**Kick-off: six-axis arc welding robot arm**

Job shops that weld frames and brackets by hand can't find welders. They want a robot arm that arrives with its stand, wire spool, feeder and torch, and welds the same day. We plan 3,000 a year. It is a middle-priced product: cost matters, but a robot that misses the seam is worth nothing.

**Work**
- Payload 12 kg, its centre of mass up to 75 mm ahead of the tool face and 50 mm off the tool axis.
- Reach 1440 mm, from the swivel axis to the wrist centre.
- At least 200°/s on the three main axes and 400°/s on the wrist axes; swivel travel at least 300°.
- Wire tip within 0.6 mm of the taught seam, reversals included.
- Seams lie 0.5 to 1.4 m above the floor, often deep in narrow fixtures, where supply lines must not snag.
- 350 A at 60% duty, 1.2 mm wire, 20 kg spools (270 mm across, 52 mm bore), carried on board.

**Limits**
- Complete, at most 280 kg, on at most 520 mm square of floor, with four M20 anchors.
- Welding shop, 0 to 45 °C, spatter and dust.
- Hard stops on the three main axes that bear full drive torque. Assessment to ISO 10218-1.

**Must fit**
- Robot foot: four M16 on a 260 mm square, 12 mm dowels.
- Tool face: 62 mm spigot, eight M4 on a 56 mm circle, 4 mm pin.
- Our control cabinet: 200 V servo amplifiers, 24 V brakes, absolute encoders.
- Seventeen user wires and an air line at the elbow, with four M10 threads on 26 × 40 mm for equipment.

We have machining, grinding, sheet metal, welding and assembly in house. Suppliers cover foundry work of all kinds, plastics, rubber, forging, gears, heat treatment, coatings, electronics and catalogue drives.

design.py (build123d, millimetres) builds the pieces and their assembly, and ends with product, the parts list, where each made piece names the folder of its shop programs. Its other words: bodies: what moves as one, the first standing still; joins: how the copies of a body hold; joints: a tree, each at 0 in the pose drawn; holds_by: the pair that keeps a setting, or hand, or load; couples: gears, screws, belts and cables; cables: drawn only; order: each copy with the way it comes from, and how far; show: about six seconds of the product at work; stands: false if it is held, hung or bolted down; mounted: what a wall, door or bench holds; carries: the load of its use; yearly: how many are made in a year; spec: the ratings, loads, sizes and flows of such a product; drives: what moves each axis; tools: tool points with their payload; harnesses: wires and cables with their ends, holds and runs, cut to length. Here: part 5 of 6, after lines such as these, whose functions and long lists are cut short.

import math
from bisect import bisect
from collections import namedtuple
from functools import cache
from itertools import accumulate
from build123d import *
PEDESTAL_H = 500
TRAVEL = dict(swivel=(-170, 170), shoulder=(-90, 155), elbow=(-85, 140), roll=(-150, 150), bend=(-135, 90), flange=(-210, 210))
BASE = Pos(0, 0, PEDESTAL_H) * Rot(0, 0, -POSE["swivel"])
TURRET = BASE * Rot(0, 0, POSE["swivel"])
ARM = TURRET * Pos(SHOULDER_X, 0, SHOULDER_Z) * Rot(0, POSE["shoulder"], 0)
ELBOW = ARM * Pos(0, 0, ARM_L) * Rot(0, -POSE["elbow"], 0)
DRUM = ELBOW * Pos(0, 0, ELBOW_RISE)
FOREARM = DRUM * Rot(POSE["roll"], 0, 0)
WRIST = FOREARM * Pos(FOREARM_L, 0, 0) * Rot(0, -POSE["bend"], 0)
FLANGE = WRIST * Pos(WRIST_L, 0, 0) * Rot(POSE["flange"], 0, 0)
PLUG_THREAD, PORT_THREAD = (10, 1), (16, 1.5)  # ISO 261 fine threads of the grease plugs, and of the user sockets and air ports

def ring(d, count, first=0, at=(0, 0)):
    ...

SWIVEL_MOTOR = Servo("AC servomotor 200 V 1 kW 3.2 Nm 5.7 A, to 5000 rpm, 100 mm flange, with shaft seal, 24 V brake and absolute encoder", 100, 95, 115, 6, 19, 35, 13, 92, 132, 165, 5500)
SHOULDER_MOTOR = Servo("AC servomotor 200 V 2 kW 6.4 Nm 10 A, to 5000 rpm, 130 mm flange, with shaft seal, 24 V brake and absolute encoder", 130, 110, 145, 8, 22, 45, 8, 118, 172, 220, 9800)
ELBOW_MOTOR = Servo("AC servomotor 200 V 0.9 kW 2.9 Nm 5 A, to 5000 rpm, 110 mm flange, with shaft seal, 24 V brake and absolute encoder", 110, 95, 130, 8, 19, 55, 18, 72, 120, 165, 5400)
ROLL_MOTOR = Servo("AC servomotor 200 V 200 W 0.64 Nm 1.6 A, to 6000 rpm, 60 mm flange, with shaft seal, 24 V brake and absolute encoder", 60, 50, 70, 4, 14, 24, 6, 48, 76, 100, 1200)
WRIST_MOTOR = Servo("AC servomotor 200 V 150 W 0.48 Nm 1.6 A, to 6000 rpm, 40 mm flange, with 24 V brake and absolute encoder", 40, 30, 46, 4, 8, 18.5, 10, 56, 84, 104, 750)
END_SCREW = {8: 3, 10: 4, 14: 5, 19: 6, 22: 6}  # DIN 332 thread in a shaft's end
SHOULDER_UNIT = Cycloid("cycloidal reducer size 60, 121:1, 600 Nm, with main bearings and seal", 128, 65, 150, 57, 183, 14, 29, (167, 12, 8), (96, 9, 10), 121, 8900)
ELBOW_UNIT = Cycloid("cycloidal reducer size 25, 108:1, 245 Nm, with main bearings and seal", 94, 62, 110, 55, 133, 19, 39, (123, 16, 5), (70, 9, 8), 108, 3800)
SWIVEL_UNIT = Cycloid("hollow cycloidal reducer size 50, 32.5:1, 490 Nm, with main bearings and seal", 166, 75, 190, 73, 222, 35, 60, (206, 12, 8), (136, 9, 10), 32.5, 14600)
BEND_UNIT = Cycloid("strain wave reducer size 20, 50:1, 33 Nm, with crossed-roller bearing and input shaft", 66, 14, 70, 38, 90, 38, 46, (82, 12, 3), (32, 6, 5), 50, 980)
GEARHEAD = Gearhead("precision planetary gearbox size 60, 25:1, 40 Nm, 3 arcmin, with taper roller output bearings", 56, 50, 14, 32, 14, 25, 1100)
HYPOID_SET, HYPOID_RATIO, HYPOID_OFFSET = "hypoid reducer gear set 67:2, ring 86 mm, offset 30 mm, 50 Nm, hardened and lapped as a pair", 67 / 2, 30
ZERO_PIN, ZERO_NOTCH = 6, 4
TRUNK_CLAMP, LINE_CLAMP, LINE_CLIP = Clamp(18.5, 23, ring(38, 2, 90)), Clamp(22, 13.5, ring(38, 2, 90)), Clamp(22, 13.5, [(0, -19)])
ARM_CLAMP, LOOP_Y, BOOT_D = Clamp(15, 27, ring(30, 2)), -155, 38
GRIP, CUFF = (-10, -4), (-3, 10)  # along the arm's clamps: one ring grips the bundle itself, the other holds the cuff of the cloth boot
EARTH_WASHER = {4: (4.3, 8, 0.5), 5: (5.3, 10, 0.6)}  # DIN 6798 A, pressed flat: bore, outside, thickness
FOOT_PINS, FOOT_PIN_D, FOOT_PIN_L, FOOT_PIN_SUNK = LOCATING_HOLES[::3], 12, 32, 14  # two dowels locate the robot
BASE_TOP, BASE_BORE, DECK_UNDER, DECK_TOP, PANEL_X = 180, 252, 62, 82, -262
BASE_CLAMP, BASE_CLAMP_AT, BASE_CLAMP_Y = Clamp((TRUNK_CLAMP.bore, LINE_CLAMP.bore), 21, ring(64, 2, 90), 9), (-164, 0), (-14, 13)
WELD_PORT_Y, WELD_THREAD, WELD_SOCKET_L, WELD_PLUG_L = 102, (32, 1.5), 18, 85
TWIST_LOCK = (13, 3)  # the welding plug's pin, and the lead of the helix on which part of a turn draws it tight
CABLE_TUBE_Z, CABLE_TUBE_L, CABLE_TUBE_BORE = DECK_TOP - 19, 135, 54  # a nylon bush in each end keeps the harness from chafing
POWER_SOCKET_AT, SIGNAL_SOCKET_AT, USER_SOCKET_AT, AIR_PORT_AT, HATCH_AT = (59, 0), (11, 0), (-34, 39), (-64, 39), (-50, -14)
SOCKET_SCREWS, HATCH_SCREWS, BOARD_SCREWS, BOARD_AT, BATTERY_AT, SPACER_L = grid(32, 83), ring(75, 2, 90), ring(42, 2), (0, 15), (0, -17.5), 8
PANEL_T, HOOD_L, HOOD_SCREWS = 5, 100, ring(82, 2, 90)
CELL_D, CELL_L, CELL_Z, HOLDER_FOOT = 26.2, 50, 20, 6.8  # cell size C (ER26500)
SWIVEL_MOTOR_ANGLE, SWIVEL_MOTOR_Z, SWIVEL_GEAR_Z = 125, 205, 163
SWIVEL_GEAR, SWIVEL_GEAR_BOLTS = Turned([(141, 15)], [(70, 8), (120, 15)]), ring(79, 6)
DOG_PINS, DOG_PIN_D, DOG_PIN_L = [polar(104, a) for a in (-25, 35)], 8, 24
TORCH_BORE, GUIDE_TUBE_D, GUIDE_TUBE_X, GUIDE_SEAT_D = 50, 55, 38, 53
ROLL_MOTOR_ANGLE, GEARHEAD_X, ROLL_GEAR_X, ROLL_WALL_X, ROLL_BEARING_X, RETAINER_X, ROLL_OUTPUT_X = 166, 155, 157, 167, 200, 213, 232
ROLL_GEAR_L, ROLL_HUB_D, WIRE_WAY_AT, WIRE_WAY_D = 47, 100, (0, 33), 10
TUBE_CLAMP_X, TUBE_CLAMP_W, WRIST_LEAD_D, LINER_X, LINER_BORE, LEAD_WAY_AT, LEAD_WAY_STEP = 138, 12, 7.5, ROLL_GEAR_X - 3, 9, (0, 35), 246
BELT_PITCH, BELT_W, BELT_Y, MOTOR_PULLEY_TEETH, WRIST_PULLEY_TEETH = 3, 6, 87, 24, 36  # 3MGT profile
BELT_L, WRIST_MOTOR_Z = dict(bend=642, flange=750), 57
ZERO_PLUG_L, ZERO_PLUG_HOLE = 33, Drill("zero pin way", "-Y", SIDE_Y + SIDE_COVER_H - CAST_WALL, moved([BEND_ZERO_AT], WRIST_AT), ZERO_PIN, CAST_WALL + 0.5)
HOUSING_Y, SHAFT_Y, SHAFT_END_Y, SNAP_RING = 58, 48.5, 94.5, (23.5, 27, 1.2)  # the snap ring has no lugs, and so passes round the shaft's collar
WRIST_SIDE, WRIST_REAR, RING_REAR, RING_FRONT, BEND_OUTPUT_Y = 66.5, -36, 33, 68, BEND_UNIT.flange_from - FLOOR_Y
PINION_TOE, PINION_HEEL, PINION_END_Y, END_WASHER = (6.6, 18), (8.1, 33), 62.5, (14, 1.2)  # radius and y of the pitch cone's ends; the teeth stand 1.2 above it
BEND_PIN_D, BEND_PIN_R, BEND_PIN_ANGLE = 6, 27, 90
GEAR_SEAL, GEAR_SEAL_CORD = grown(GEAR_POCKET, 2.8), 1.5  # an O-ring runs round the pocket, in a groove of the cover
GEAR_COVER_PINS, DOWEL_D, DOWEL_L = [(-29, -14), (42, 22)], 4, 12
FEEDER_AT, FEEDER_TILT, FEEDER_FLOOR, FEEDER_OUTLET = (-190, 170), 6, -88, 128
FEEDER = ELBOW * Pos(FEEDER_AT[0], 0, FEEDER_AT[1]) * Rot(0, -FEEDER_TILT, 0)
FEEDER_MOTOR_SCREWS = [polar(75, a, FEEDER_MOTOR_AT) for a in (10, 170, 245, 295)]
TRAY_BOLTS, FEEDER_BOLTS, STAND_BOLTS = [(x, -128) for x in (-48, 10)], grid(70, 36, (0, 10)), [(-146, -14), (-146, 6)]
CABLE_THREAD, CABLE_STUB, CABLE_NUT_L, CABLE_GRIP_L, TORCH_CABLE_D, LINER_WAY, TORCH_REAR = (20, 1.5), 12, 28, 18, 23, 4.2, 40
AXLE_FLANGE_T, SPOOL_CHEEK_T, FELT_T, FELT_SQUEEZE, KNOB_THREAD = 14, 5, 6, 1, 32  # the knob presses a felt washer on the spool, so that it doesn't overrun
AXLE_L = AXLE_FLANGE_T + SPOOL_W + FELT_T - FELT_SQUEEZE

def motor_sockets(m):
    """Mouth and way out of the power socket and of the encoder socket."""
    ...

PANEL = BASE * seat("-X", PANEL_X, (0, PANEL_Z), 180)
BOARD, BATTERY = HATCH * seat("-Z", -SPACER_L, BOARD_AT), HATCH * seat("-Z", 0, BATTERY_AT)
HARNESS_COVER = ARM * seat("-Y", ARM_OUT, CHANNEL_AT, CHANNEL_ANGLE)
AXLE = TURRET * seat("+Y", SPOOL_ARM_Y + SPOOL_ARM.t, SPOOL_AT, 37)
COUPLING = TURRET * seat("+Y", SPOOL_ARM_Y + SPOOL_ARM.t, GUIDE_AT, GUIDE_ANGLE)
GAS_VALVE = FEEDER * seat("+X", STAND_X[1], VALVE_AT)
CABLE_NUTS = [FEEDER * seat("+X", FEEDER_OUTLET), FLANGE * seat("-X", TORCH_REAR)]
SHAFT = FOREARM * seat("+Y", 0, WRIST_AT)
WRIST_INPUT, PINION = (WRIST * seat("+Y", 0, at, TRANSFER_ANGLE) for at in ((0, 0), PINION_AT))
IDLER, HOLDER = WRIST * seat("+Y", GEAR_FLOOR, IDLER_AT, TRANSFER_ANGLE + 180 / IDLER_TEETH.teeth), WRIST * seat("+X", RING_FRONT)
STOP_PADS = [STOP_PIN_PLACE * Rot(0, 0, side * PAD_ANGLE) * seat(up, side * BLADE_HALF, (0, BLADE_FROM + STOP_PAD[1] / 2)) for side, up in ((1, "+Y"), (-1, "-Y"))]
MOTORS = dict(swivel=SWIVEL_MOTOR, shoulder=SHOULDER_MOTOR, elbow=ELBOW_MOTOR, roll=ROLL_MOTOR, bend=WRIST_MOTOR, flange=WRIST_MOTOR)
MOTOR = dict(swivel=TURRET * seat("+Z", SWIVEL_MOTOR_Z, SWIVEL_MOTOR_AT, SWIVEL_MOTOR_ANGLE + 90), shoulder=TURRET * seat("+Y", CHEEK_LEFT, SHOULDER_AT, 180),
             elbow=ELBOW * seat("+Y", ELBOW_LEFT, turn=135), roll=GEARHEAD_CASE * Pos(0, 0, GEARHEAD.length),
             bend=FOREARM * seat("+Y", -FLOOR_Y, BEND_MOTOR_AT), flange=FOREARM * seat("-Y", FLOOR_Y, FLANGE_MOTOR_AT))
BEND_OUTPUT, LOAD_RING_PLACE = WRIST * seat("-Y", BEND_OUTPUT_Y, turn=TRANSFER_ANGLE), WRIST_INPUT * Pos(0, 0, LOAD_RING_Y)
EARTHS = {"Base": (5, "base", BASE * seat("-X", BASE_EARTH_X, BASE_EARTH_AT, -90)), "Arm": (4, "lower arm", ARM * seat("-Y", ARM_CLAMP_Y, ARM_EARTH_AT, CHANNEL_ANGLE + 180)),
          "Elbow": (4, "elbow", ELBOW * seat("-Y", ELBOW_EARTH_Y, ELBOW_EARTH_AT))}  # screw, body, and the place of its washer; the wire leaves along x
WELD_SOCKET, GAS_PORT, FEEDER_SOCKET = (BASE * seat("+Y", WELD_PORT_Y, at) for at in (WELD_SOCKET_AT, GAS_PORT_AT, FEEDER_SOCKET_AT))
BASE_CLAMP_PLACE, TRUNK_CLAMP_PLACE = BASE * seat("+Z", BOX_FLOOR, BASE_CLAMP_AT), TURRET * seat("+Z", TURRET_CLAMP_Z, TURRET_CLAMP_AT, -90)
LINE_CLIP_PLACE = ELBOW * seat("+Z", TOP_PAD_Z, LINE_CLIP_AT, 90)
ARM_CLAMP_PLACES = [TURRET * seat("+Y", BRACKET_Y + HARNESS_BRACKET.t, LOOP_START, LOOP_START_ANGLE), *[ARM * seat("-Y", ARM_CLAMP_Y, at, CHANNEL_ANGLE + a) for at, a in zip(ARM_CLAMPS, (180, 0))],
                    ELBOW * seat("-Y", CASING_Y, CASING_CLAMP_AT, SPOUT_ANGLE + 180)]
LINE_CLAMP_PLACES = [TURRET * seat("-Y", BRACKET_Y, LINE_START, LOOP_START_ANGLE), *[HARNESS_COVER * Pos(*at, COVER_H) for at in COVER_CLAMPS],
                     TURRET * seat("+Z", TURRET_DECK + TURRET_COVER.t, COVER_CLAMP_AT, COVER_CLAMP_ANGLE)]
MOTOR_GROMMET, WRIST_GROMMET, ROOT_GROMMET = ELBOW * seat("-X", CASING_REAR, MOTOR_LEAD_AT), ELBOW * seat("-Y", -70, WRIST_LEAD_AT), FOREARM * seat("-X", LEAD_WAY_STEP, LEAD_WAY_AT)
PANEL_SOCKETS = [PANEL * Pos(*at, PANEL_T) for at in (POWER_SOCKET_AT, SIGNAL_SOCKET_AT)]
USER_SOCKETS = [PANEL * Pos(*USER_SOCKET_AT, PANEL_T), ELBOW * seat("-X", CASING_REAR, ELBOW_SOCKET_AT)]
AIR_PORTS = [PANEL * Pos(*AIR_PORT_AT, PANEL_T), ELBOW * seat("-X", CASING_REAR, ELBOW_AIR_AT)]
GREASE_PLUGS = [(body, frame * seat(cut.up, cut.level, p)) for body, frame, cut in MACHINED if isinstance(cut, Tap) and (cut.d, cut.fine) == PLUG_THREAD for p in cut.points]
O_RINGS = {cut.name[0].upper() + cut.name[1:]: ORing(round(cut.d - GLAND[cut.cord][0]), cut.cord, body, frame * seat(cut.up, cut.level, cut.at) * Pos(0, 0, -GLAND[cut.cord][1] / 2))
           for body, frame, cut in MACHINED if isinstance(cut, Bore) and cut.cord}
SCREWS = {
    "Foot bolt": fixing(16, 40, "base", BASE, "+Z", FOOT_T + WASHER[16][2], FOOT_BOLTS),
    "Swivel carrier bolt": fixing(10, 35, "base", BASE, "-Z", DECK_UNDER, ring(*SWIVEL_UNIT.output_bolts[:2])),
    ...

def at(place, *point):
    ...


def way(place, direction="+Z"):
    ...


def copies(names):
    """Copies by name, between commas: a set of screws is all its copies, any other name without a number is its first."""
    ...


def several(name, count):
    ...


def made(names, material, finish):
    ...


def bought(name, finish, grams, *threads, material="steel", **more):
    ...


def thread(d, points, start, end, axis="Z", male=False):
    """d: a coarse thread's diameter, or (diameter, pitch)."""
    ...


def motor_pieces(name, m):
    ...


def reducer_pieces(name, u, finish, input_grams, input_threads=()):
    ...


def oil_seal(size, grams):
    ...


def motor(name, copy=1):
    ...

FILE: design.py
def motor_frame(name, copy=1):
    return ", ".join(f"{name} motor {part}-{copy}" for part in ("stator", "brake", "encoder"))


def reducer(name):
    return ", ".join(f"{name} reducer {part}" for part in ("case", "carrier", "input"))


def put(names, place=None, direction="+Z", travel=120):
    return {"put": copies(names), **({"from": way(place, direction), "travel": travel} if place else {})}


def led_in(names, *moves):
    """Moves (place, direction, length), from the piece's seat outward."""
    return {"put": copies(names), "path": [[round(length * v, 3) for v in way(place, direction)] for place, direction, length in moves]}


def tighten(name, travel=120):
    return put(name, SCREWS[name].places[0], "+Z", travel)


def seal(name):
    return put(name + " O-ring", O_RINGS[name + " O-ring"].place)


def grease(*bodies):
    return [put(f"Grease plug-{k + 1}", place) for k, (body, place) in enumerate(GREASE_PLUGS) if body in bodies]


def each(name, count):
    return ", ".join(several(name, count))


def group(name, *steps):
    return {"group": name, "steps": list(steps)}


def move(seconds, *angles, **more):
    return {"move": dict(zip([*TRAVEL, "spool"], angles)), "seconds": seconds, **more}


def wrist_drive(axis, copy):
    name, place = axis.capitalize(), MOTOR[axis]
    return [group(f"{axis} motor", put(motor("Wrist", copy)), put(f"Motor mount-{copy}", place, "-Z"), tighten(f"{name} motor screw"), put(f"Motor pulley-{copy}", place, "-Z"),
                  put(f"Motor pulley washer-{copy}", place, "-Z"), tighten(f"{name} rotor screw")),
            put(f"@{axis} motor", place, "-Z", 150), tighten(f"{name} mount screw"), put(f"{name} belt", place, "-Z"),
            put(f"Wrist pulley-{copy}", place, "-Z"), put(f"Wrist pulley washer-{copy}", place, "-Z"), tighten(f"{name} pulley screw")]


BLUE, NAVY, BLACK, CENTRE = "#17479e paint", "#141c4e paint", "black paint", [(0, 0)]
TORCH, WIRE_FEEDER = "air-cooled robot MIG torch 350 A at 60 % duty, with insulating jacket and 35 degree neck", "four-roll robot wire feeder with 24 V 80 W disc motor"
WIRE_SPOOL = "D270 spool of 1.2 mm welding wire, part used"

# Supply rails, all from the controller's cabinet through the two heavy-duty connectors of the base; its stop circuit drops the contactors before the amplifiers, and the brakes close:
#   200 V three-phase, one servo amplifier an axis: swivel 5.7 A, shoulder 10 A and elbow 5 A on the power connector's 40 A pins 1 to 9;
#     roll, bend and flange 1.6 A each on its 10 A pins 10 to 18. Each takes three times that for a second, which its pins and its motor's plug bear.
#   24 V, one brake relay an axis, 0.3 to 0.8 A; 5 V for each absolute encoder, 0.15 A; its RS-485 pair; and the pair's screen, earthed in the cabinet: signal connector, seven pins an axis
#   3.6 V from the battery behind the hatch, through the battery board, 0.1 mA an encoder while the cabinet is off: 14000 hours, or two years on one shift
# From the welding supply, through three sockets of the base, up the swivel and along the outside: 350 A at 60 % duty, 24 V 3.3 A for the feeder's motor, 24 V 0.2 A for the gas valve,
#   and shielding gas at 4 bar, in a hose for 10.
# The earth wires of the six motors, the base, the lower arm and the elbow housing are spliced to the power connector's leading earth contact, which also earths its shell and the plate.
# The breaker and the fuses of all rails are in the cabinet. The welding current returns through the work, not through the robot. The controller senses a collision of the torch by the motors' currents.
# Wires that share a bundle with the motors' phases are all insulated for 600 V, and the encoders' and the user's lines have sheaths of their own.
# Outside the covers each bundle lies in a closed, spatter-proof sleeve, and shrink tube seals it to its plugs.
# Seventeen user wires, in three cables, and an air hose run from the base to the elbow housing. The robot has no fan.
PHASES = dict(swivel=("AWG18", 5.7, 0.5), shoulder=("AWG14", 10, 0.8), elbow=("AWG18", 5, 0.5), roll=("AWG22", 1.6, 0.3), bend=("AWG22", 1.6, 0.3), flange=("AWG22", 1.6, 0.3))  # wire, motor amps, brake amps
CONNECTORS = {"Power": ("9 contacts 40 A and 12 contacts 10 A, 690 V, and a leading earth contact", "heavy-duty 22", 40), "Signal": ("42 crimp contacts 250 V 10 A", "heavy-duty 42", 10)}
WELD_AMPS, WELD_DUTY, TORCH_ROPES, SUPPLY_ROPES = 350, 0.6, 6, 4
WELD_RMS = WELD_AMPS * math.sqrt(WELD_DUTY)
GAS_HOSE = {"kind": "black braided silicone hose 6x3", "d": 6}  # it bears the heat of the welding ropes and of the power block, and is clamped on hose tails
Cable = namedtuple("Cable", "kind d lines")
ENCODER_CABLE = Cable("4x0.14 screened twisted pair PTFE robot cable", 2.9, (7, 8, 11, 12, 13))
DATA_PAIR = Cable("2x0.14 screened twisted pair robot cable", 2.4, (11, 12, 13))  # thinner, for the loop in the roll drum


def plug(copy, by, place, point, out, **more):
    return {"on": copy, "by": by, "at": at(place, *point), "out": way(place, out), **{k: way(place, v) if k in ("row", "exit") else v for k, v in more.items()}}


def clamped(copy, place, clamp):
    return {"by": copy, "at": at(place, 0, 0, clamp.height), "along": way(place, "+X")}


def hold(place, point, along, **more):
    return {**more, "at": at(place, *point), "along": way(place, along)}


def in_base_clamp(k):
    return hold(BASE_CLAMP_PLACE, (0, BASE_CLAMP_Y[k], BASE_CLAMP.height), "+X", by="Base clamp-1")


def on_floor(x, y, d):
    return {"by": "open", "at": at(BASE, x, y, d / 2 + 1 - PEDESTAL_H), "out": way(BASE, "+X")}


def motor_plugs(axis):
    """Power and encoder have a plug each. Those in the open are sealed; those of the wrist motors lie behind the gasketed side covers."""
    m, place, names = MOTORS[axis], MOTOR[axis], (axis, axis + "_encoder")
    if axis in BELT_L:
        return {name: plug(f"Wrist motor encoder-{list(BELT_L).index(axis) + 1}", by, place, *socket, row="+Y", fitted_in_place=True, keyed="by its length and label")
                for name, by, socket in zip(names, ("Micro-Fit 2x3", "Micro-Fit 2x4"), motor_sockets(m))}
    kinds = [("M23 6", {"amps": 30}), ("M12 8", {})] if m.flange > 60 else [("M12 power 6", {}), ("M8 8", {})]
    return {name: plug(f"{axis.capitalize()} motor {part}-1", by, place, *socket, fitted_in_place=True, **more) for name, part, (by, more), socket in zip(names, ("brake", "encoder"), kinds, motor_sockets(m))}


# Each motor has thirteen lines: U, V, W, earth and two for the brake; 5 V, 0 V, two from the battery, the data pair and its screen. These give the pin of its nth line.
def base_pin(axis, n):
    k, signals = list(MOTORS).index(axis), [5, 6, 7, 8, 11, 12, 13]
    if n in signals:
        return f"signal.{7 * k + signals.index(n) + 1}"
    return f"power.{3 * k + n}" if n < 4 else "earths.1" if n == 4 else f"backup.{2 * k + n - 8}"


def motor_pin(axis, n):
    return f"{axis}_encoder.{n - 6}" if n > 6 else f"{axis}.{n}"


def inline_pin(axis, n):
    if axis not in BELT_L:
        return motor_pin(axis, n)
    k = list(BELT_L).index(axis)
    return f"inline_encoder.{7 * k + n - 6}" if n > 6 else f"inline.{6 * k + n}"


def inline_plugs(out, harness, **more):
    """The plug pairs of the wrist's harness lie under the elbow cover."""
    return {name: plug("Elbow housing-1", by, ELBOW, (146, -120, z), out, row="+Z", mates=f"{harness}.{name}", **more) for name, by, z in (("inline", "Mini-Fit 2x6", 241), ("inline_encoder", "Micro-Fit 2x7", 213))}


def motor_lines(axis):
    size, amps, brake_amps = PHASES[axis]
    return dict(enumerate([
        (f"{axis}_U", size, "red", amps), (f"{axis}_V", size, "white", amps), (f"{axis}_W", size, "blue", amps), ("PE", size, "green-yellow", 0),
        (f"{axis}_BRAKE+", "AWG22", "brown", brake_amps), (f"{axis}_BRAKE-", "AWG22", "black", brake_amps),
        (f"{axis}_5V", "AWG26", "red", 0.15), (f"{axis}_0V", "AWG26", "black", 0.15), ("BAT", "AWG26", "orange", 0.001), ("GND", "AWG26", "grey", 0.001),
        (f"{axis}_DATA+", "AWG26", "blue", 0.02), (f"{axis}_DATA-", "AWG26", "white", 0.02), (f"{axis}_SCREEN", "AWG26", "drain", 0)], 1))


def motor_wires(axis, start, end, cable):
    """The lines that don't run in the encoder's cable."""
    return [[net, start(axis, n), end(axis, n), f"{size} PTFE 600 V {colour}", amps] for n, (net, size, colour, amps) in motor_lines(axis).items() if n not in cable.lines]


def encoder_cable(axis, start, end, cable):
    pin = lambda side, n: side(axis, n).split(".")
    return {"kind": cable.kind, "d": cable.d, "from": pin(start, cable.lines[0])[0], "to": pin(end, cable.lines[0])[0],
            "cores": [[net, pin(start, n)[1], pin(end, n)[1], colour, amps] for n, (net, _, colour, amps) in motor_lines(axis).items() if n in cable.lines]}


def user_cable(first, last):
    return {"kind": "6x0.14 PTFE robot cable", "d": 3, "from": "user_in", "to": "user_out",
            "cores": [[f"USER{n}", str(n), str(n), colour, 0.5] for n, colour in zip(range(first, last + 1), ("white", "brown", "green", "yellow", "grey", "blue"))]}


def covered(cover, *via):
    return {"via": list(via), "cover": cover}


ARM_HOLDS, BOOT = ("bracket", "arm_low", "arm_high", "casing"), f"grey sleeve {BOOT_D}"  # the cloth boot over the loops at shoulder and elbow
HARNESSES = [
    {"name": "Wrist", "after": "Forearm bolt-1",
     "ends": {**inline_plugs("-X", "Robot", fitted_in_place=True, after="Loop clamp screw-1"), **motor_plugs("bend"), **motor_plugs("flange")},
     "holds": {"grommet": hold(WRIST_GROMMET, (0, 0, -3.5), "-Z", by="Wrist lead grommet-1", after="Wrist lead grommet-1"),
               "tube": hold(FOREARM, (TUBE_CLAMP_X, *WIRE_WAY_AT), "+X", by="Tube clamp-1"), "fork": hold(ROOT_GROMMET, (0, 0, -3.5), "-Z", by="Wrist lead grommet-2")},
     "runs": [["inline", 92, at(ELBOW, 112, -116, 256), "grommet"], ["inline_encoder", 120, at(ELBOW, 108, -126, 232), at(ELBOW, 102, -112, 262), "grommet"],
              covered("braid", "grommet", 225, at(WRIST_GROMMET, 0, 0, -40), at(DRUM, 92, 15, 60), at(DRUM, 84, 45, 30), "tube"), covered("braid", "tube", 111.6, "fork"),
              *[covered("ties", "fork", length, at(FOREARM, 278, -26, 48), at(FOREARM, x, -58, 57), end) for end, length, x in (("flange", 128, 290), ("flange_encoder", 140, 298))],
              *[covered("ties", "fork", length, at(FOREARM, 300, 15, 34.5), at(FOREARM, 335, 30, 38), at(FOREARM, x, 60, 55), end) for end, length, x in (("bend", 216, 344), ("bend_encoder", 230, 352))]],
     "wires": [wire for axis in BELT_L for wire in motor_wires(axis, inline_pin, motor_pin, DATA_PAIR)],
     "cables": [encoder_cable(axis, inline_pin, motor_pin, DATA_PAIR) for axis in BELT_L]},
    {"name": "Robot", "after": "Loop clamp screw-1",  # laid while the base is open at the rear and from below
     "ends": {**{name.lower(): plug("Connector plate-1", by, place, (0, 0, -12), "-Z", drawn=f"{name} socket-1", amps=amps, fitted_in_place=True)
                 for (name, (_, by, amps)), place in zip(CONNECTORS.items(), PANEL_SOCKETS)},
              **{name: plug(on, "M17 17", place, (0, 0, -14), "-Z", drawn=f"User socket-{k + 1}", fitted_in_place=True)
                 for k, (name, on, place) in enumerate(zip(("user_in", "user_out"), ("Connector plate-1", "Elbow housing-1"), USER_SOCKETS))},
              **{name: plug(f"Air port-{k + 1}", "fitting", place, (0, 0, -14), "-Z") for k, (name, place) in enumerate(zip(("air_in", "air_out"), AIR_PORTS))},
              "backup": {"board": "Battery board-1", "ref": "J3"},
              "earths": {"by": "splice", **hold(BASE, (-222, -36, 36), "+X")},
              **{f"{name.lower()}_earth": plug(f"{name} earth screw-1", f"ring M{d}", place, (0, 0, EARTH_WASHER[d][2]), "+X", row="+Z") for name, (d, _, place) in EARTHS.items()},
              **inline_plugs("+X", "Wrist"),
              **{name: end for axis in MOTORS if axis not in BELT_L for name, end in motor_plugs(axis).items()}},
     "holds": {"base": in_base_clamp(0), "turret": clamped("Trunk clamp-1", TRUNK_CLAMP_PLACE, TRUNK_CLAMP),
               **{name: hold(ARM_CLAMP_PLACES[k], (sum(GRIP) / 2, 0, ARM_CLAMP.height), "+X", by=f"Harness clamp-{k + 1}") for k, name in enumerate(ARM_HOLDS)},
               **{name + "_boot": hold(ARM_CLAMP_PLACES[k], (sum(CUFF) / 2, 0, ARM_CLAMP.height), "+X", by=f"Harness clamp-{k + 1}") for k, name in enumerate(ARM_HOLDS)},
               "swivel_fork": hold(TURRET, (-153, -32, 316), (1, -2, -0.5)), "shoulder_fork": hold(TURRET, (-8, 122, 446), (0, -1, -0.2)),
               "grommet": hold(MOTOR_GROMMET, (0, 0, -3.5), "+Z", by="Motor lead grommet-1"), "elbow_fork": hold(ELBOW, (-110, 98, 114), (-0.2, 1, 0))},
     "runs": [["power", 150, "base"], ["signal", 143, "base"], ["user_in", 165, "base"], ["air_in", 175, "base"], ["backup", 150, "base"], ["earths", 65, "base"],
              ["base_earth", 115, at(BASE, -172, -28, 72), at(BASE, -192, -18, 48), "base"],
              covered("sleeve", "base", 530, at(BASE, -100, -14, 30), at(BASE, -45, -12, 26), at(BASE, -8, -11, 80), at(TURRET, -3, -10, 185), at(TURRET, -14, -34, 242), "turret"),
              covered("orange sleeve", "turret", 240, at(TURRET, -40, -40, 250), at(TURRET, -80, -60, 300), "swivel_fork"),
              covered("shrink", "swivel_fork", 41, "swivel"), covered("shrink", "swivel_fork", 86, "swivel_encoder"),
              covered("sleeve", "turret", 342, at(TURRET, -10, -30, 265), at(TURRET, 5, 15, 370), "shoulder_fork"),
              covered("shrink", "shoulder_fork", 49, "shoulder"), covered("shrink", "shoulder_fork", 113, "shoulder_encoder"),
              covered("sleeve", "turret", 195, at(TURRET, -10, -128, 238), at(TURRET, 45, -152, 276), "bracket"),
              *[[name, (sum(CUFF) - sum(GRIP)) / 2, name + "_boot"] for name in ARM_HOLDS],
              covered(BOOT, "bracket_boot", 440, at(TURRET, 160, LOOP_Y - 5, 360), at(TURRET, 190, LOOP_Y - 20, 410), at(TURRET, 160, LOOP_Y - 30, 465), "arm_low_boot"),  # led outward, it coils clear of the cover's mouth
              covered("ties", "arm_low", 289, "arm_high"), ["arm_low", 70, "arm_earth"],
              covered(BOOT, "arm_high_boot", 393, at(ARM, -55, LOOP_Y, 560), at(ELBOW, -5, LOOP_Y, 5), "casing_boot"),
              covered("sleeve", "casing", 222, at(ELBOW, 155, -152, 215), at(ELBOW, 150, -134, 256), at(ELBOW, 134, -110, 262), "user_out"),
              ["casing", 240, at(ELBOW, 165, -150, 195), at(ELBOW, 190, -120, 175), at(ELBOW, 140, -104, 166), "air_out"],
              covered("ties", "casing", 260, at(ELBOW, 160, -150, 185), at(ELBOW, 180, -110, 160), at(ELBOW, 130, -84, 150), "grommet"),
              ["casing", 145, at(ELBOW, 175, -140, 205), at(ELBOW, 180, -125, 232), "inline"], ["casing", 121, at(ELBOW, 172, -142, 190), at(ELBOW, 182, -128, 208), "inline_encoder"],
              ["casing", 97, at(ELBOW, 150, -148, 180), at(ELBOW, 166, -132, 188), "elbow_earth"],
              covered("shrink", "grommet", 110, at(ELBOW, 44, -82, 120), "roll"), covered("shrink", "grommet", 82, at(ELBOW, 42, -92, 146), at(ELBOW, 22, -86, 141), "roll_encoder"),
              covered("sleeve", "grommet", 282, at(ELBOW, 20, -70, 142), at(ELBOW, -30, 0, 128), "elbow_fork"),
              covered("shrink", "elbow_fork", 54, "elbow"), covered("shrink", "elbow_fork", 116, "elbow_encoder")],
     "wires": [*[wire for axis in MOTORS for wire in motor_wires(axis, base_pin, inline_pin, ENCODER_CABLE)],
               ["PE", "power.22", "earths.1", "AWG12 PTFE green-yellow"], *[["PE", "earths.1", f"{name.lower()}_earth.1", "AWG14 PTFE green-yellow"] for name in EARTHS]],
     "cables": [*[encoder_cable(axis, base_pin, inline_pin, ENCODER_CABLE) for axis in MOTORS], user_cable(1, 6), user_cable(7, 12), user_cable(13, 17),
                {"kind": "PU hose 6x4", "d": 6, "from": "air_in", "to": "air_out"}]},
    {"name": "Battery lead", "after": "Board screw-1",
     "ends": {"cell": plug("Battery-1", "lead", BATTERY, (-20, 0, CELL_Z + CELL_D / 2), "+Z"), "board": {"board": "Battery board-1", "ref": "J1"}},
     "runs": [["cell", 75, "board"]], "wires": [["CELL1", "cell.1", "board.1", "AWG26 red", 0.001], ["GND", "cell.2", "board.2", "AWG26 black", 0.001]]},
    *[{"name": f"{name} cable",
       "ends": {"hood": plug(f"{name} socket-1", CONNECTORS[name][1], PANEL_SOCKETS[k], (0, 0, HOOD_L), "+Z", drawn=f"{name} hood-1", amps=CONNECTORS[name][2]), "cabinet": on_floor(-760, y, d)},
       "runs": [["hood", 780, at(BASE, -510, y, -40), at(BASE, -560, y, -360), "cabinet"]],
       "cables": [{"kind": f"ready-made robot {name.lower()} cable", "d": d, "from": "hood", "to": "cabinet"}]}
      for k, (name, d, y) in enumerate((("Power", 22, -POWER_SOCKET_AT[0]), ("Signal", 15, -SIGNAL_SOCKET_AT[0])))],
    {"name": "Torch cable", "after": "Cable nut-2",  # six copper ropes lie loose round the wire's liner and the gas hose, so that it bears the twist of two axes
     "ends": {name: plug(f"Cable nut-{k + 1}", "ferrule", CABLE_NUTS[k], (0, 0, CABLE_NUT_L), "+Z", amps=WELD_AMPS, mm2=70) for k, name in enumerate(("feeder", "torch"))},
     "holds": {name: hold(CABLE_NUTS[k], (0, 0, CABLE_NUT_L + 14), "+Z", by=f"Cable nut-{k + 1}") for k, name in enumerate(("feeder_cuff", "torch_cuff"))},
     "runs": [["feeder", 9, "feeder_cuff"], ["torch", 9, "torch_cuff"],
              covered("sleeve 22", "feeder_cuff", 786, at(FOREARM, 60, 0, 0), at(FOREARM, 250, 0, 0), at(FOREARM, 500, 0, 6), at(WRIST, 40, 0, 0), "torch_cuff")],
     "wires": [["WELD", "feeder.1", "torch.1", "10 mm2 silicone flex black", round(WELD_RMS / TORCH_ROPES, 1)] for _ in range(TORCH_ROPES)],
     "cables": [{"kind": kind, "d": 4, "from": "feeder", "to": "torch"} for kind in ("steel spiral liner hose 4x1.6", "silicone hose 4x2.5")]},
    {"name": "Welding lines", "after": "Elbow line screw-1",
     "ends": {"current": plug("Welding socket-1", "ferrule", WELD_SOCKET, (0, 0, -WELD_SOCKET_L), "-Z", amps=WELD_AMPS, mm2=70), "gas_in": plug("Gas port-1", "fitting", GAS_PORT, (0, 0, -14), "-Z"),
              "control": plug("Base-1", "M17 4", FEEDER_SOCKET, (0, 0, -14), "-Z", drawn="Feeder socket-1", amps=9, fitted_in_place=True),
              "lug": plug("Feeder outlet-1", "ring M8", FEEDER, (112, -15, 0), "+Z", row="-Y", amps=WELD_AMPS, mm2=70),
              "motor": plug("Feeder rim-1", "lead", FEEDER, (67, -36, 60), (1, 0, 1)), "valve": plug("Gas valve-1", "lead", GAS_VALVE, (0, 0, 24), "+Z"),
              "gas": plug("Gas valve-1", "fitting", GAS_VALVE, (14, 0, 14), "+X")},
     "holds": {**{name: clamped(f"Line clamp-{k + 1}", LINE_CLAMP_PLACES[k], LINE_CLAMP) for k, name in enumerate(("bracket", "arm_low", "arm_high", "cover"))},
               "base": in_base_clamp(1), "casing": clamped("Line clip-1", LINE_CLIP_PLACE, LINE_CLIP), "fork": hold(FEEDER, (-75, 65, -30), "-X")},
     "runs": [["current", 104, at(BASE, -208, 30, 37), "base"], ["gas_in", 120, at(BASE, -208, 40, 62), "base"], ["control", 140, at(BASE, -204, 44, 84), "base"],
              covered("sleeve", "base", 620, at(BASE, -100, 13, 30), at(BASE, -40, 13, 24), at(BASE, 0, 12, 70), at(BASE, 4, 11, 130), at(TURRET, -2, 11, 215), at(TURRET, -65, 5, 275), at(TURRET, -112, -18, 262), "cover"),
              covered("sleeve", "cover", 328, at(TURRET, -75, -125, 264), at(TURRET, 10, -190, 252), "bracket"),
              covered("sleeve", "bracket", 520, at(TURRET, 200, -200, 370), at(TURRET, 205, -200, 470), at(TURRET, 110, -195, 500), "arm_low"),
              covered("sleeve", "arm_low", 252, "arm_high"),
              covered("sleeve", "arm_high", 660, at(ARM, -55, -195, 600), at(ELBOW, -50, -200, 80), at(ELBOW, 0, -195, 220), at(ELBOW, 55, -160, 295), "casing"),
              covered("sleeve", "casing", 270, at(ELBOW, 40, -30, 300), at(ELBOW, -60, -15, 270), "lug"), covered("sleeve", "casing", 250, at(ELBOW, 30, -45, 305), at(ELBOW, -70, -36, 280), "motor"),
              covered("sleeve", "casing", 470, at(ELBOW, 40, 10, 295), at(ELBOW, -90, 66, 225), "fork"), covered("sleeve", "fork", 95, "valve"), covered("sleeve", "fork", 85, "gas")],
     "wires": [*[["WELD", "current.1", "lug.1", "16 mm2 silicone flex black", round(WELD_RMS / SUPPLY_ROPES, 1)] for _ in range(SUPPLY_ROPES)],
               # The feeder's and the valve's leads share the ropes' sleeve, and bear their heat
               ["FEED+", "control.1", "motor.1", "0.75 mm2 PTFE flex black", 3.3], ["FEED-", "control.2", "motor.2", "0.75 mm2 PTFE flex black", 3.3],
               ["GAS+", "control.3", "valve.1", "0.5 mm2 PTFE flex black", 0.2], ["GAS-", "control.4", "valve.2", "0.5 mm2 PTFE flex black", 0.2]],
     "cables": [{**GAS_HOSE, "from": "gas_in", "to": "gas"}]},
    *[{"name": name, "ends": {"base": end, "supply": on_floor(-760, y, d)}, "runs": [["base", length, at(BASE, -270, y + 110, -20), at(BASE, -480, y + 20, -400), "supply"]],
       "cables": [{"kind": kind, "d": d, "from": "base", "to": "supply"}]}
      for name, kind, d, y, length, end in (
          ("Welding supply cable", "ready-made welding cable", 16, 160, 900, plug("Welding plug-1", "mould", WELD_SOCKET, (0, 0, WELD_PLUG_L), "+Z")),
          ("Gas supply hose", "black PU hose 8x5.5", 8, 100, 930, plug("Gas port-1", "fitting", GAS_PORT, (0, 0, 14), "+Z")),
          ("Feeder supply cable", "ready-made feeder control cable", 8, 130, 960, plug("Feeder socket-1", "M17 4", FEEDER_SOCKET, (0, 0, 14), "+Z", amps=9)))],
    {"name": "Gas hose", "after": "Stand screw-1",
     "ends": {"valve": plug("Gas valve-1", "fitting", GAS_VALVE, (0, 15, 14), (1, 1, 0)), "block": plug("Feeder outlet-1", "fitting", FEEDER, (112, 15, 0), "+Y")},
     "runs": [["valve", 330, at(FEEDER, -80, 55, 10), at(FEEDER, 20, 66, 5), at(FEEDER, 100, 56, 0), "block"]], "cables": [{**GAS_HOSE, "from": "valve", "to": "block"}]}]

# The robot is built and wired on an open stand, and is hoisted onto its pedestal last.
ROBOT_ORDER = [
    group("turret", put("Turret"), put("Swivel seal", BASE, "-Z"), seal("Swivel reducer")),
    group("swivel reducer", put(reducer("Swivel")), put("Swivel gear", BASE), tighten("Swivel gear screw"), put("@turret", BASE), tighten("Swivel case bolt"),
          put("Dog pin-1, Dog pin-2", BASE, "-Z"), put("Stop dog", BASE, "-Z"), tighten("Dog bolt")),
    group("stop pin", put("Stop pin"), *[put(f"Stop pad-{k + 1}", place) for k, place in enumerate(STOP_PADS)]),
    group("base", put("Base"), put("Cable tube", BASE, travel=200), seal("Cable tube"), seal("Grease way"), put("@stop pin", BASE), put("Base earth washer", BASE, "-X", 160), tighten("Base earth screw", 160),
          put("Type plate", BASE, "-Y"), *grease("base"),
          put("@swivel reducer", BASE, travel=200), tighten("Swivel carrier bolt"),
          put("Tube bush-1", BASE, "-Z"), led_in("Tube bush-2", (BASE, "+Z", 80), (TURRET, "-X", 300)), led_in("Base clamp", (BASE, "+Z", 30), (BASE, "-X", 160)), tighten("Base clamp screw"),
          put("Welding socket, Gas port, Feeder socket", BASE, "+Y")),
    put("@base"), put("Trunk clamp", BASE), tighten("Turret clamp screw"), seal("Swivel motor"),
    group("swivel motor", put(motor("Swivel")), put("Swivel pinion", BASE, "-Z"), put("Swivel pinion washer", BASE, "-Z"), tighten("Swivel pinion screw")),
    put("@swivel motor", BASE, travel=400), tighten("Swivel motor screw", 200),
    seal("Shoulder reducer"), put(reducer("Shoulder"), TURRET, "-Y", 200), tighten("Shoulder case bolt"),
    seal("Shoulder motor"), put(motor("Shoulder"), TURRET, "+Y", 250), tighten("Shoulder motor screw", 260), tighten("Shoulder input screw"),
    tighten("Shoulder stop screw"), put("Buffer-1, Buffer-2", TURRET, "-Y"), put("Zero strip", TURRET), tighten("Zero strip screw"),
    group("lower arm", put("Lower arm"), seal("Shoulder carrier"), seal("Elbow carrier"), put("Zero plate-1, Zero plate-2", ARM, "+Y"), tighten("Zero plate screw"),
          put("Earth washer-1", ARM, "-Y"), tighten("Arm earth screw")),
    put("@lower arm", ARM, "-Y", 200), put(each("Shoulder washer", 9), ARM, "-Y"), tighten("Shoulder output bolt"), *grease("turret"),
    group("spindle", put("Roll gear"), put("Guide tube", FOREARM, "-X"), put("Roll bearing inner, Roll bearing outer", FOREARM, "+X"), put("Roll hub", FOREARM, "+X"), tighten("Spindle screw", 200),
          put("Wire way liner", FOREARM, "-X"), put("Tube clamp", FOREARM, "-X")),
    group("retainer", put("Roll retainer"), put("Hub seal", ELBOW, "+X")),
    group("roll motor", put(reducer("Roll")), put(motor("Roll"), ELBOW, "-X"), put("Roll pinion", ELBOW, "+X"), put("Roll pinion washer", ELBOW, "+X"), tighten("Roll pinion screw")),
    group("drum cover", put("Drum cover"), put("Guide tube seal", ELBOW, "-X")),  # the seal centres the cover on the tube before its screws are tightened
    group("elbow", put("Elbow housing"), seal("Elbow reducer"), put(reducer("Elbow"), ELBOW, "-Y", 200), tighten("Elbow case bolt"),
          seal("Elbow motor"), put(motor("Elbow"), ELBOW, "+Y", 200), tighten("Elbow motor screw", 220), tighten("Elbow input screw"), tighten("Elbow stop screw"), put("Buffer-3, Buffer-4", ELBOW, "-Y"),
          put("Core cover", ELBOW, "+Y", 200), tighten("Core cover screw", 200), put("Zero fork", ELBOW, "+Y", 200), tighten("Zero fork screw", 200),
          put("Roll seal", ELBOW, "+X"), put("@spindle", ELBOW, "+X", 250), seal("Roll bearing"),
          put("@retainer", ELBOW, "+X"), tighten("Roll retainer screw"), seal("Gearhead"), *grease("elbow"), put("Earth washer-2", ELBOW, "-Y"), tighten("Elbow earth screw")),
    put("@elbow", ARM, "+Y", 200), put(each("Elbow washer", 9), ARM, "-Y"), tighten("Elbow output bolt"),
    group("forearm", put("Forearm"), put("Wrist lead grommet-2", ROOT_GROMMET)),
    put("@forearm", ELBOW, "+X"), tighten("Forearm bolt", 220), put("@roll motor", ELBOW, "-X", 160), tighten("Roll motor screw", 160),
    put("@drum cover", ELBOW, "-X"), tighten("Drum cover screw"), *grease("lower arm"), put("Hub cap", ARM, "-Y"), tighten("Hub cap screw"),
    group("tool flange", put("Tool flange"), put("Tool pin", FLANGE, "+X")),
    group("flange", put("Seal holder"), put("Front flange seal", WRIST, "+X"), put("@tool flange", WRIST, "+X"), put("Flange bearing inner, Flange bearing outer", WRIST, "-X"),
          put("Ring shim", WRIST, "-X"), put("Hypoid ring", WRIST, "-X"), tighten("Hypoid ring screw"), seal("Flange bearing")),
    group("pinion", put("Hypoid pinion"), put("Pinion bearing inner-1, Pinion bearing outer-1", PINION), put("Gear key-2", PINION, "+X"), put("Transfer gear-2", PINION), put("Pinion spacer", PINION)),
    group("idler", put("Idler gear"), put("Idler bearing", IDLER)),
    group("gear cover", put("Gear cover"), put("Pinion shim-2, Gear cover O-ring", PINION, "-Z")),

    group("wrist", put("Wrist body"), put("Rear flange seal", WRIST, "+X"), put("Idler pin, Cover pin-1, Cover pin-2, Pinion shim-1", PINION), put("@pinion", PINION),
          put("Thrust washer-1", IDLER), put("@idler", IDLER), put("Thrust washer-2", IDLER),
          put("Pinion bearing inner-2, Pinion bearing outer-2", PINION), put("Pinion end washer", PINION), tighten("Hypoid pinion screw"), put("@gear cover", PINION), tighten("Gear cover screw"),
          put("@flange", WRIST, "+X"), tighten("Seal holder screw"), put("Bend pin", BEND_OUTPUT)),
    put("@wrist", FOREARM, "+X", 160), put(reducer("Bend"), FOREARM, "-Y"), tighten("Bend case screw"),
    *[led_in(name, (WRIST, "+Y", 30), (WRIST, "+Z", 200)) for name in ("Load ring", "Bend output bolt")],  # these come in between the cheeks; the driver passes the left prong
    led_in("Sealing cap", (WRIST, "-Y", 20), (WRIST, "+Z", 200)),
    put("Bend bearing inner, Bend bearing outer", SHAFT), *grease("wrist"),
    group("wrist shaft", put("Wrist shaft"), put("Nose bearing inner, Nose bearing outer", SHAFT), put("Shaft housing", SHAFT), put("Circlip", SHAFT, "-Z"),
          put("Pulley bearing inner, Pulley bearing outer", SHAFT), put("Gear key-1, Pulley key", WRIST_INPUT, "+X"), put("Transfer gear-1", SHAFT, "-Z"), put("Gear washer-1", SHAFT, "-Z"), tighten("Input gear screw")),
    put("@wrist shaft", SHAFT), tighten("Shaft housing screw"), *wrist_drive("bend", 1), *wrist_drive("flange", 2),
    put("Harness clamp-2, Harness clamp-3", ARM, "-Y"), tighten("Arm clamp screw"), put("Harness clamp-4", ELBOW, "-Y"), tighten("Casing clamp screw"),
    put("Wrist lead grommet", WRIST_GROMMET), put("Motor lead grommet, User socket-2", ELBOW, "-X"),
    put("Harness bracket", TURRET, "-Y"), tighten("Bracket screw"), put("Harness clamp-1", TURRET), led_in("Loop clamp screw", (TURRET, "+Y", 55), (TURRET, "+X", 300)),
    put("Air port-2", ELBOW, "-X"),
    group("turret cover", put("Turret cover"), put("Line clamp-4", TURRET), tighten("Cover line screw")),
    put("@turret cover", TURRET), tighten("Turret cover screw"), put("Harness cover", HARNESS_COVER), tighten("Harness cover screw"),
    put("Elbow cover", ELBOW, "-Y"), tighten("Elbow cover screw"),
    put("Side gasket-1", FOREARM, "-Y"), put("Right cover", FOREARM, "-Y"), tighten("Right cover screw"), put("Side gasket-2", FOREARM, "+Y"), put("Left cover", FOREARM, "+Y"), tighten("Left cover screw"),
    put("Zero plug", SHAFT),
    group("feeder", put("Feeder tray"), put("Feeder body, Feeder rim, Feeder motor", FEEDER), tighten("Feeder motor screw"), tighten("Feeder screw"),
          put("Feeder outlet", FEEDER, "+X"), tighten("Lug bolt"), put("Rating plate", FEEDER, "-Y")),
    group("inlet stand", put("Inlet stand"), put("Gas valve", GAS_VALVE), tighten("Valve screw")),
    put("Feeder plate", ELBOW, "-X", 100), tighten("Equipment pad bolt"), put("Feeder insulator", FEEDER, (-1, 0, 1)), put(each("Insulating bush", 2), ELBOW, "-Y"),
    put(each("Tray washer", 2), ELBOW, "-Y"), tighten("Tray bolt"),
    led_in("@feeder", (FEEDER, "+Y", 19), (FEEDER, (-1, 0, 1), 120)), put(each("Tray nut", 2), ELBOW, "+Y"),
    put("@inlet stand", FEEDER, "-X"), tighten("Stand screw"),
    group("spool holder", put("Spool arm"), put("Spool axle", AXLE), tighten("Axle bolt"), put("Conduit coupling", COUPLING), tighten("Coupling screw"), put("Spool bracket", TURRET, "-Y"), tighten("Spool arm bolt")),
    put("@spool holder", TURRET, "+Y"), tighten("Spool bracket bolt"), put("Spool, Welding wire", AXLE, travel=150), put("Brake washer", AXLE), put("Spool nut", AXLE),
    group("torch mount", put("Torch adapter"), put("Bracket pin-1, Bracket pin-2", FLANGE, "+X"), put("Torch bracket", FLANGE, "+X"), tighten("Torch bracket screw"), put("Torch pin", FLANGE, "-Z")),
    put("@torch mount", FLANGE, "+X"), tighten("Adapter screw", 30),
    put("Torch body, Torch neck, Torch nozzle", FLANGE, "-Z"), put("Torch cap", FLANGE, "-Z"), tighten("Torch cap screw"),
    led_in("Cable nut-1", (FEEDER, "+X", 16), (FEEDER, "+Z", 150)), led_in("Cable nut-2", (FLANGE, "-X", 130), (WRIST, "+Z", 150)),
    put("Line clamp-1, Line clamp-2, Line clamp-3", TURRET, "-Y"), tighten("Turret line screw"), tighten("Arm line screw"), put("Line clip", ELBOW), tighten("Elbow line screw"),
    group("connector plate", put("Connector plate"), put("Power socket, Signal socket, User socket-1, Air port-1", PANEL), tighten("Socket screw")),
    put("@connector plate", PANEL), tighten("Panel screw"),
    group("battery", put("Battery hatch"), put("Board spacer-1, Board spacer-2, Battery holder", BOARD), tighten("Spacer screw"), tighten("Holder screw"), put("Battery", BOARD),
          put("Battery board", BOARD), tighten("Board screw")),
    put("@battery", PANEL), tighten("Hatch screw")]

product = {
    "name": "Six-axis hollow-wrist arc welding robot, 1440 mm reach",
    "yearly": 3000,
    "pieces": {
        **made("Floor plate, Column, Gusset, Top plate", "mild steel S235", NAVY),
        **made("Base, Turret", "cast iron", BLUE),
        **made("Lower arm, Elbow housing, Forearm, Wrist body", "aluminium A356", BLUE),
        **made("Harness cover, Elbow cover, Drum cover, Right cover, Left cover", "aluminium A380", BLUE),
        **made("Hub cap, Core cover", "aluminium 5052-H32", BLUE),
        **made("Turret cover, Harness bracket, Spool bracket", "mild steel S235", BLUE),
        **made("Connector plate, Battery hatch, Motor mount, Feeder plate, Zero plate, Zero strip, Zero fork", "mild steel S235", "zinc steel"),
        **made("Feeder tray, Spool arm", "mild steel S235", BLACK),
        **made("Swivel gear, Swivel pinion, Transfer gear, Idler gear", "case-hardening steel 16MnCr5", "steel"),
        **made("Roll gear, Roll pinion", "alloy steel 42CrMo4", "steel"),
        **made("Feeder insulator", "phenolic laminate", "#6b4226 plastic"),
        **made("Cable tube, Shaft housing, Wrist shaft, Roll hub, Load ring", "steel C45", "blackened steel"),
        **made("Pinion spacer", "steel C45", "steel"),
        **made("Stop dog", "alloy steel 42CrMo4", "blackened steel"),
        **made("Stop pin", "structural steel S355", "blackened steel"),
        **made("Side gasket", "rubber NBR", "black rubber"),
        **made("Tool flange", "alloy steel 42CrMo4", "nickel"),
        **made("Seal holder, Gear cover", "aluminium 6061-T6", BLUE),
        **made("Guide tube, Roll retainer, Motor pulley, Wrist pulley, Torch adapter, Torch bracket, Torch cap, Inlet stand", "aluminium 6061-T6", "aluminium"),
        **made("Battery board", "FR4", "green plastic"),
        **motor_pieces("Swivel", SWIVEL_MOTOR), **motor_pieces("Shoulder", SHOULDER_MOTOR), **motor_pieces("Elbow", ELBOW_MOTOR), **motor_pieces("Roll", ROLL_MOTOR), **motor_pieces("Wrist", WRIST_MOTOR),
        **reducer_pieces("Swivel", SWIVEL_UNIT, "steel", 1100, thread(4, SWIVEL_GEAR_BOLTS, SWIVEL_GEAR_Z - DECK_TOP, SWIVEL_GEAR_Z - DECK_TOP - 10)),
        **reducer_pieces("Shoulder", SHOULDER_UNIT, BLUE, 280), **reducer_pieces("Elbow", ELBOW_UNIT, BLUE, 360),
        "Roll reducer case": bought(GEARHEAD.name, BLACK, 0.66 * GEARHEAD.grams), "Roll reducer input": bought(GEARHEAD.name, "steel", 0.06 * GEARHEAD.grams),
        "Roll reducer carrier": bought(GEARHEAD.name, "steel", 0.28 * GEARHEAD.grams, thread(END_SCREW[GEARHEAD.shaft], CENTRE, -GEARHEAD.reach, 3 * END_SCREW[GEARHEAD.shaft] - GEARHEAD.reach)),
        **reducer_pieces("Bend", BEND_UNIT, "steel", 180, thread(4, CENTRE, SHAFT_END_Y + BEND_OUTPUT_Y, SHAFT_END_Y + BEND_OUTPUT_Y - 10)),
        "Hypoid ring": bought(HYPOID_SET, "steel", 165),
        "Hypoid pinion": bought(HYPOID_SET, "steel", 40, thread(4, CENTRE, PINION_END_Y - 1, PINION_END_Y - 9)),
        **{f"Pinion bearing {part}": bought("angular contact ball bearing 7000 A 10x26x8, 30 degrees, C 5.35 kN, C0 2.6 kN", "steel", 9.5) for part in ("inner", "outer")},
        **{f"Roll bearing {part}": bought("crossed roller bearing RB9016 90x130x16", "steel", 375) for part in ("inner", "outer")},
        "Idler bearing": bought("drawn cup needle bearing HK0606 6x10x6", "steel", 1.5), "Idler pin": bought("hardened dowel pin ISO 8734 6x20", "steel", 4.4),
        "Dog pin": bought(f"hardened dowel pin ISO 8734 {DOG_PIN_D}x{DOG_PIN_L}", "steel", 9.5), "Thrust washer": bought("hardened shim ring DIN 988 6x12x1", "steel", 0.7),
        "Pinion shim": bought("shim ring 22x26x0.5, one of a graded set", "steel", 0.5), "Ring shim": bought("shim ring 70x77x0.5, one of a graded set", "steel", 3),
        **{f"Bend bearing {part}": bought("ball bearing 6807 2RS 35x47x7", "steel", 15) for part in ("inner", "outer")},
        **{f"Flange bearing {part}": bought("crossed roller bearing RB7013 70x100x13", "steel", 175) for part in ("inner", "outer")},
        **{f"Nose bearing {part}": bought("ball bearing 61803 2RS 17x26x5", "steel", 4.5) for part in ("inner", "outer")},
        **{f"Pulley bearing {part}": bought("ball bearing 61902 2RS 15x28x7", "steel", 8.5) for part in ("inner", "outer")},
        "Swivel seal": oil_seal("60x75x8", 22), "Roll seal": oil_seal("80x95x8", 28), "Guide tube seal": oil_seal("55x68x8", 18),
        "Rear flange seal": oil_seal("55x63x5", 8), "Front flange seal": oil_seal("100x110x5", 16), "Hub seal": oil_seal("100x110x5", 16),
        "Sealing cap": bought("sealing end cap 42x4", "black rubber", 9, material="rubber NBR"),
        "Zero plug": bought(f"rubber pull plug for a {ZERO_PIN} mm hole, {ZERO_PLUG_L} long", "black rubber", 1.3, material="rubber NBR"),
        "Pinion end washer": bought("shaft-end washer 14x1.2, countersunk for M4", "steel", 1),
        "Circlip": bought("snap ring SB 26, a circlip without lugs for a 26 bore, 1.75x1.2", "blackened steel", 1.2, flexible=True),
        **{f"{axis.capitalize()} belt": bought(f"high-torque toothed belt GT3 {length}-3MGT-{BELT_W}", "black rubber", length / 70, material="rubber CR") for axis, length in BELT_L.items()},
        "Pulley key": bought("parallel key DIN 6885 A 3x3x8", "steel", 0.5), "Gear key": bought("parallel key DIN 6885 A 3x3x6", "steel", 0.4),
        **{name: {"bought": f"ORING {o.bore}x{o.cord}", "material": "rubber NBR"} for name, o in O_RINGS.items()},
        "Gear cover O-ring": bought(f"O-ring 74x{GEAR_SEAL_CORD}, laid in a shaped groove", "black rubber", 0.5, material="rubber NBR"),
        **{f"{name} pin": {"bought": f"ISO2338 {DOWEL_D}x{DOWEL_L}"} for name in ("Bracket", "Torch", "Cover")},
        **{f"{name} pin": bought(f"hardened diamond locating pin {d}x{DOWEL_L}, shank ground r6", "steel", grams) for name, d, grams in (("Tool", DOWEL_D, 1.1), ("Bend", BEND_PIN_D, 2.4))},
        "Foot pin": {"bought": f"ISO2338 {FOOT_PIN_D}x{FOOT_PIN_L}"}, "Tray nut": {"bought": "ISO7040 M8"},
        **{f"{name} washer": {"bought": f"ISO7089 M{d}", "finish": "blackened steel"} for name, d in (("Foot", 16), ("Shoulder", 10), ("Shipping", 10), ("Elbow", 8))},  # 300 HV
        "Base earth washer": bought("serrated lock washer DIN 6798 A 5.3", "zinc steel", 0.2), "Earth washer": bought("serrated lock washer DIN 6798 A 4.3", "zinc steel", 0.1),
        "Type plate": bought("self-adhesive aluminium type plate 50x34x0.5", "aluminium", 2.3, material="aluminium"),
        "Rating plate": bought("self-adhesive aluminium rating plate 84x56x0.5", "aluminium", 6.3, material="aluminium"),
        "Insulating bush": bought("glass-epoxy shoulder bush for M8, flange 30x4, sleeve 12x11", "white plastic", 6, material="FR4"),
        "Tray washer": bought("wide washer ISO 7093 8.4x24x2", "zinc steel", 6.2),
        "Swivel pinion washer": bought("washer 6.4x25x2", "steel", 7), "Roll pinion washer": bought("washer 5.3x19x1.5", "steel", 3),
        "Motor pulley washer": bought("washer 3.2x12x1", "steel", 0.8), "Wrist pulley washer": bought("washer 4.3x15x1", "steel", 1.3), "Gear washer": bought("washer 4.3x14x1", "steel", 1.1),
        "Buffer": bought("urethane buffer ring 23.4x40x16, 90 Shore A", "black rubber", 16, material="rubber"), "Stop pad": bought("urethane buffer pad 18x16x3, 90 Shore A", "black rubber", 1, material="rubber"),
        "Grease plug": bought("screw plug M10x1 with captive seal, ISO 9974", "blackened steel", 8, thread(PLUG_THREAD, CENTRE, 0, -8, male=True)),
        "Trunk clamp": bought(f"hinged cable clamp {TRUNK_CLAMP.bore} mm", "black plastic", 8, material="PA6"),
        "Harness clamp": bought(f"hinged conduit clamp {BOOT_D} mm, with strain relief for {ARM_CLAMP.bore} mm", "black plastic", 9, material="PA6"),
        "Line clip": bought(f"cable P-clip {LINE_CLIP.bore} mm", "zinc steel", 25),
        "Base clamp": bought(f"hinged twin cable clamp {TRUNK_CLAMP.bore} and {LINE_CLAMP.bore} mm, with brass thread inserts", "black plastic", 28, thread(5, BASE_CLAMP.screws, 0, BASE_CLAMP.foot), material="PA6"),
        "Welding socket": bought("insulated welding panel socket EN 60974-12, 13 mm, 400 A, for 70 mm2, on an M32x1.5 shank", "black plastic", 95,
                                 thread(WELD_THREAD, CENTRE, 0, -WELD_SOCKET_L, male=True), thread(TWIST_LOCK, CENTRE, 16, -4), material="brass"),
        "Welding plug": bought("welding cable plug EN 60974-12, 13 mm, 400 A, for 70 mm2, with twist lock", "black rubber", 140, thread(TWIST_LOCK, CENTRE, 16, -3, male=True), material="brass"),
        "Feeder socket": bought("round panel socket M17, 4 contacts 9 A, on an M16x1.5 shank", "nickel", 25, thread(PORT_THREAD, CENTRE, 0, -14, male=True), material="brass"),
        "Line clamp": bought(f"cable saddle clamp {LINE_CLAMP.bore} mm", "zinc steel", 35),
        "Motor lead grommet": bought("split cable grommet 14x7.5", "black rubber", 1, material="rubber NBR"),
        "Wrist lead grommet": bought("split cable grommet 14x7", "black rubber", 1, material="rubber NBR"),
        "Tube clamp": bought(f"stepless band clamp {GUIDE_TUBE_D} mm, with a hinged, rubber-lined eye for a {WRIST_LEAD_D} mm cable", "steel", 16, material="stainless steel 304"),
        "Wire way liner": bought(f"nylon tube {WIRE_WAY_D}x{LINER_BORE}, {ROLL_OUTPUT_X - LINER_X} long", "white plastic", 1.3, material="PA6"),
        **{f"{name} socket": bought(f"heavy-duty bulkhead connector size 10B, {contacts}", "grey paint", 190, thread(4, HOOD_SCREWS, 24, 14), material="aluminium") for name, (contacts, *_) in CONNECTORS.items()},
        **{f"{name} hood": bought(f"heavy-duty hood plug size 10B with screw locking, {contacts}", "grey paint", 260, material="aluminium") for name, (contacts, *_) in CONNECTORS.items()},
        "User socket": bought("round panel socket M17, 17 contacts 3 A, on an M16x1.5 shank", "nickel", 25, thread(PORT_THREAD, CENTRE, 0, -14, male=True), material="brass"),
        "Air port": bought("bulkhead air fitting Rc 3/8 to 6 mm push-in", "nickel", 40, thread(PORT_THREAD, CENTRE, 0, -14, male=True),
                           [{"male": False, "d": 16.662, "pitch": 1.337, "from": [0, 0, 14], "to": [0, 0, 4]}], material="brass"),
        "Gas port": bought("bulkhead union, 8 mm push-in to a hose tail with sleeve nut for 6 mm hose, on an M16x1.5 shank", "nickel", 40, thread(PORT_THREAD, CENTRE, 0, -14, male=True), material="brass"),
        "Board spacer": bought("hexagon spacer M3x8", "brass", 1.3, thread(3, CENTRE, 0, SPACER_L), material="brass"),
        "Battery": bought("primary lithium battery ER26500 3.6 V 8.5 Ah with lead", "white plastic", 55),
        "Battery holder": bought("plain nylon clip for 26 mm round parts", "black plastic", 10, thread(3, BOARD_SCREWS, 0, HOLDER_FOOT), material="PA6"),
        "Tube bush": bought(f"cable bush for a {CABLE_TUBE_BORE} mm hole", "black plastic", 5, material="PA6"),
        "Torch body": bought(TORCH, "black plastic", 560, thread(CABLE_THREAD, CENTRE, TORCH_REAR + 3, TORCH_REAR - CABLE_STUB, "X", True), material="brass"),
        "Cable nut": bought("insulated torch cable connector with union nut M20x1.5, 350 A, for crimping", "black plastic", 90, thread(CABLE_THREAD, CENTRE, 0, CABLE_STUB), material="brass"),
        "Torch neck": bought(TORCH, "black plastic", 160, material="copper"), "Torch nozzle": bought(TORCH, "copper", 70, material="copper"),
        "Feeder body": bought(WIRE_FEEDER, "dark grey paint", 1900, thread(6, FEEDER_BOLTS, FEEDER_FLOOR, FEEDER_FLOOR + 14), thread(16, CENTRE, 96, 78, "X"),
                              thread(4, FEEDER_MOTOR_SCREWS, -26, -14, "Y"), material="aluminium"),
        "Feeder rim": bought(WIRE_FEEDER, "aluminium", 700, material="aluminium"), "Feeder motor": bought(WIRE_FEEDER, BLACK, 1300),
        "Feeder outlet": bought("brass power block for a torch cable, M16", "brass", 290, thread(8, [(112, 0)], -15, -2.4, "Y"), thread(16, CENTRE, 96, 82, "X", True),
                                thread(CABLE_THREAD, CENTRE, FEEDER_OUTLET - 1, FEEDER_OUTLET + CABLE_STUB, "X", True), material="brass"),
        "Gas valve": bought("gas solenoid valve 24 V 5 W", "black plastic", 110, material="brass"),
        "Spool axle": bought("flanged spool axle for 52 mm bores, with brass thread inserts", "black plastic", 420, thread(8, [(0, 0), *ring(76, 2)], 0, AXLE_FLANGE_T), thread(16, CENTRE, AXLE_L, AXLE_L - KNOB_THREAD - 3), material="PA6-GF30"),
        "Brake washer": bought("soft felt washer 52x70x6", "felt", 2, material="felt"),
        "Spool nut": bought("spool retaining knob M16", "black plastic", 80, thread(16, CENTRE, 0, -KNOB_THREAD, male=True), material="PA6-GF30"),
        "Spool": bought(WIRE_SPOOL, "black plastic", 650, material="PS"), "Welding wire": bought(WIRE_SPOOL, "copper", 5000),
        "Conduit coupling": bought("insulated quick coupling for wire conduit, with mounting block", "blackened steel", 260, thread(5, ring(24, 2, 90), 0, 12)),
        **{name: {"bought": f"{s.kind} M{s.d}x{s.length}", "finish": "zinc steel" if name.split()[-2] in ("line", "Axle", "Tray", "pad") else "blackened steel"} for name, s in SCREWS.items()},
    },
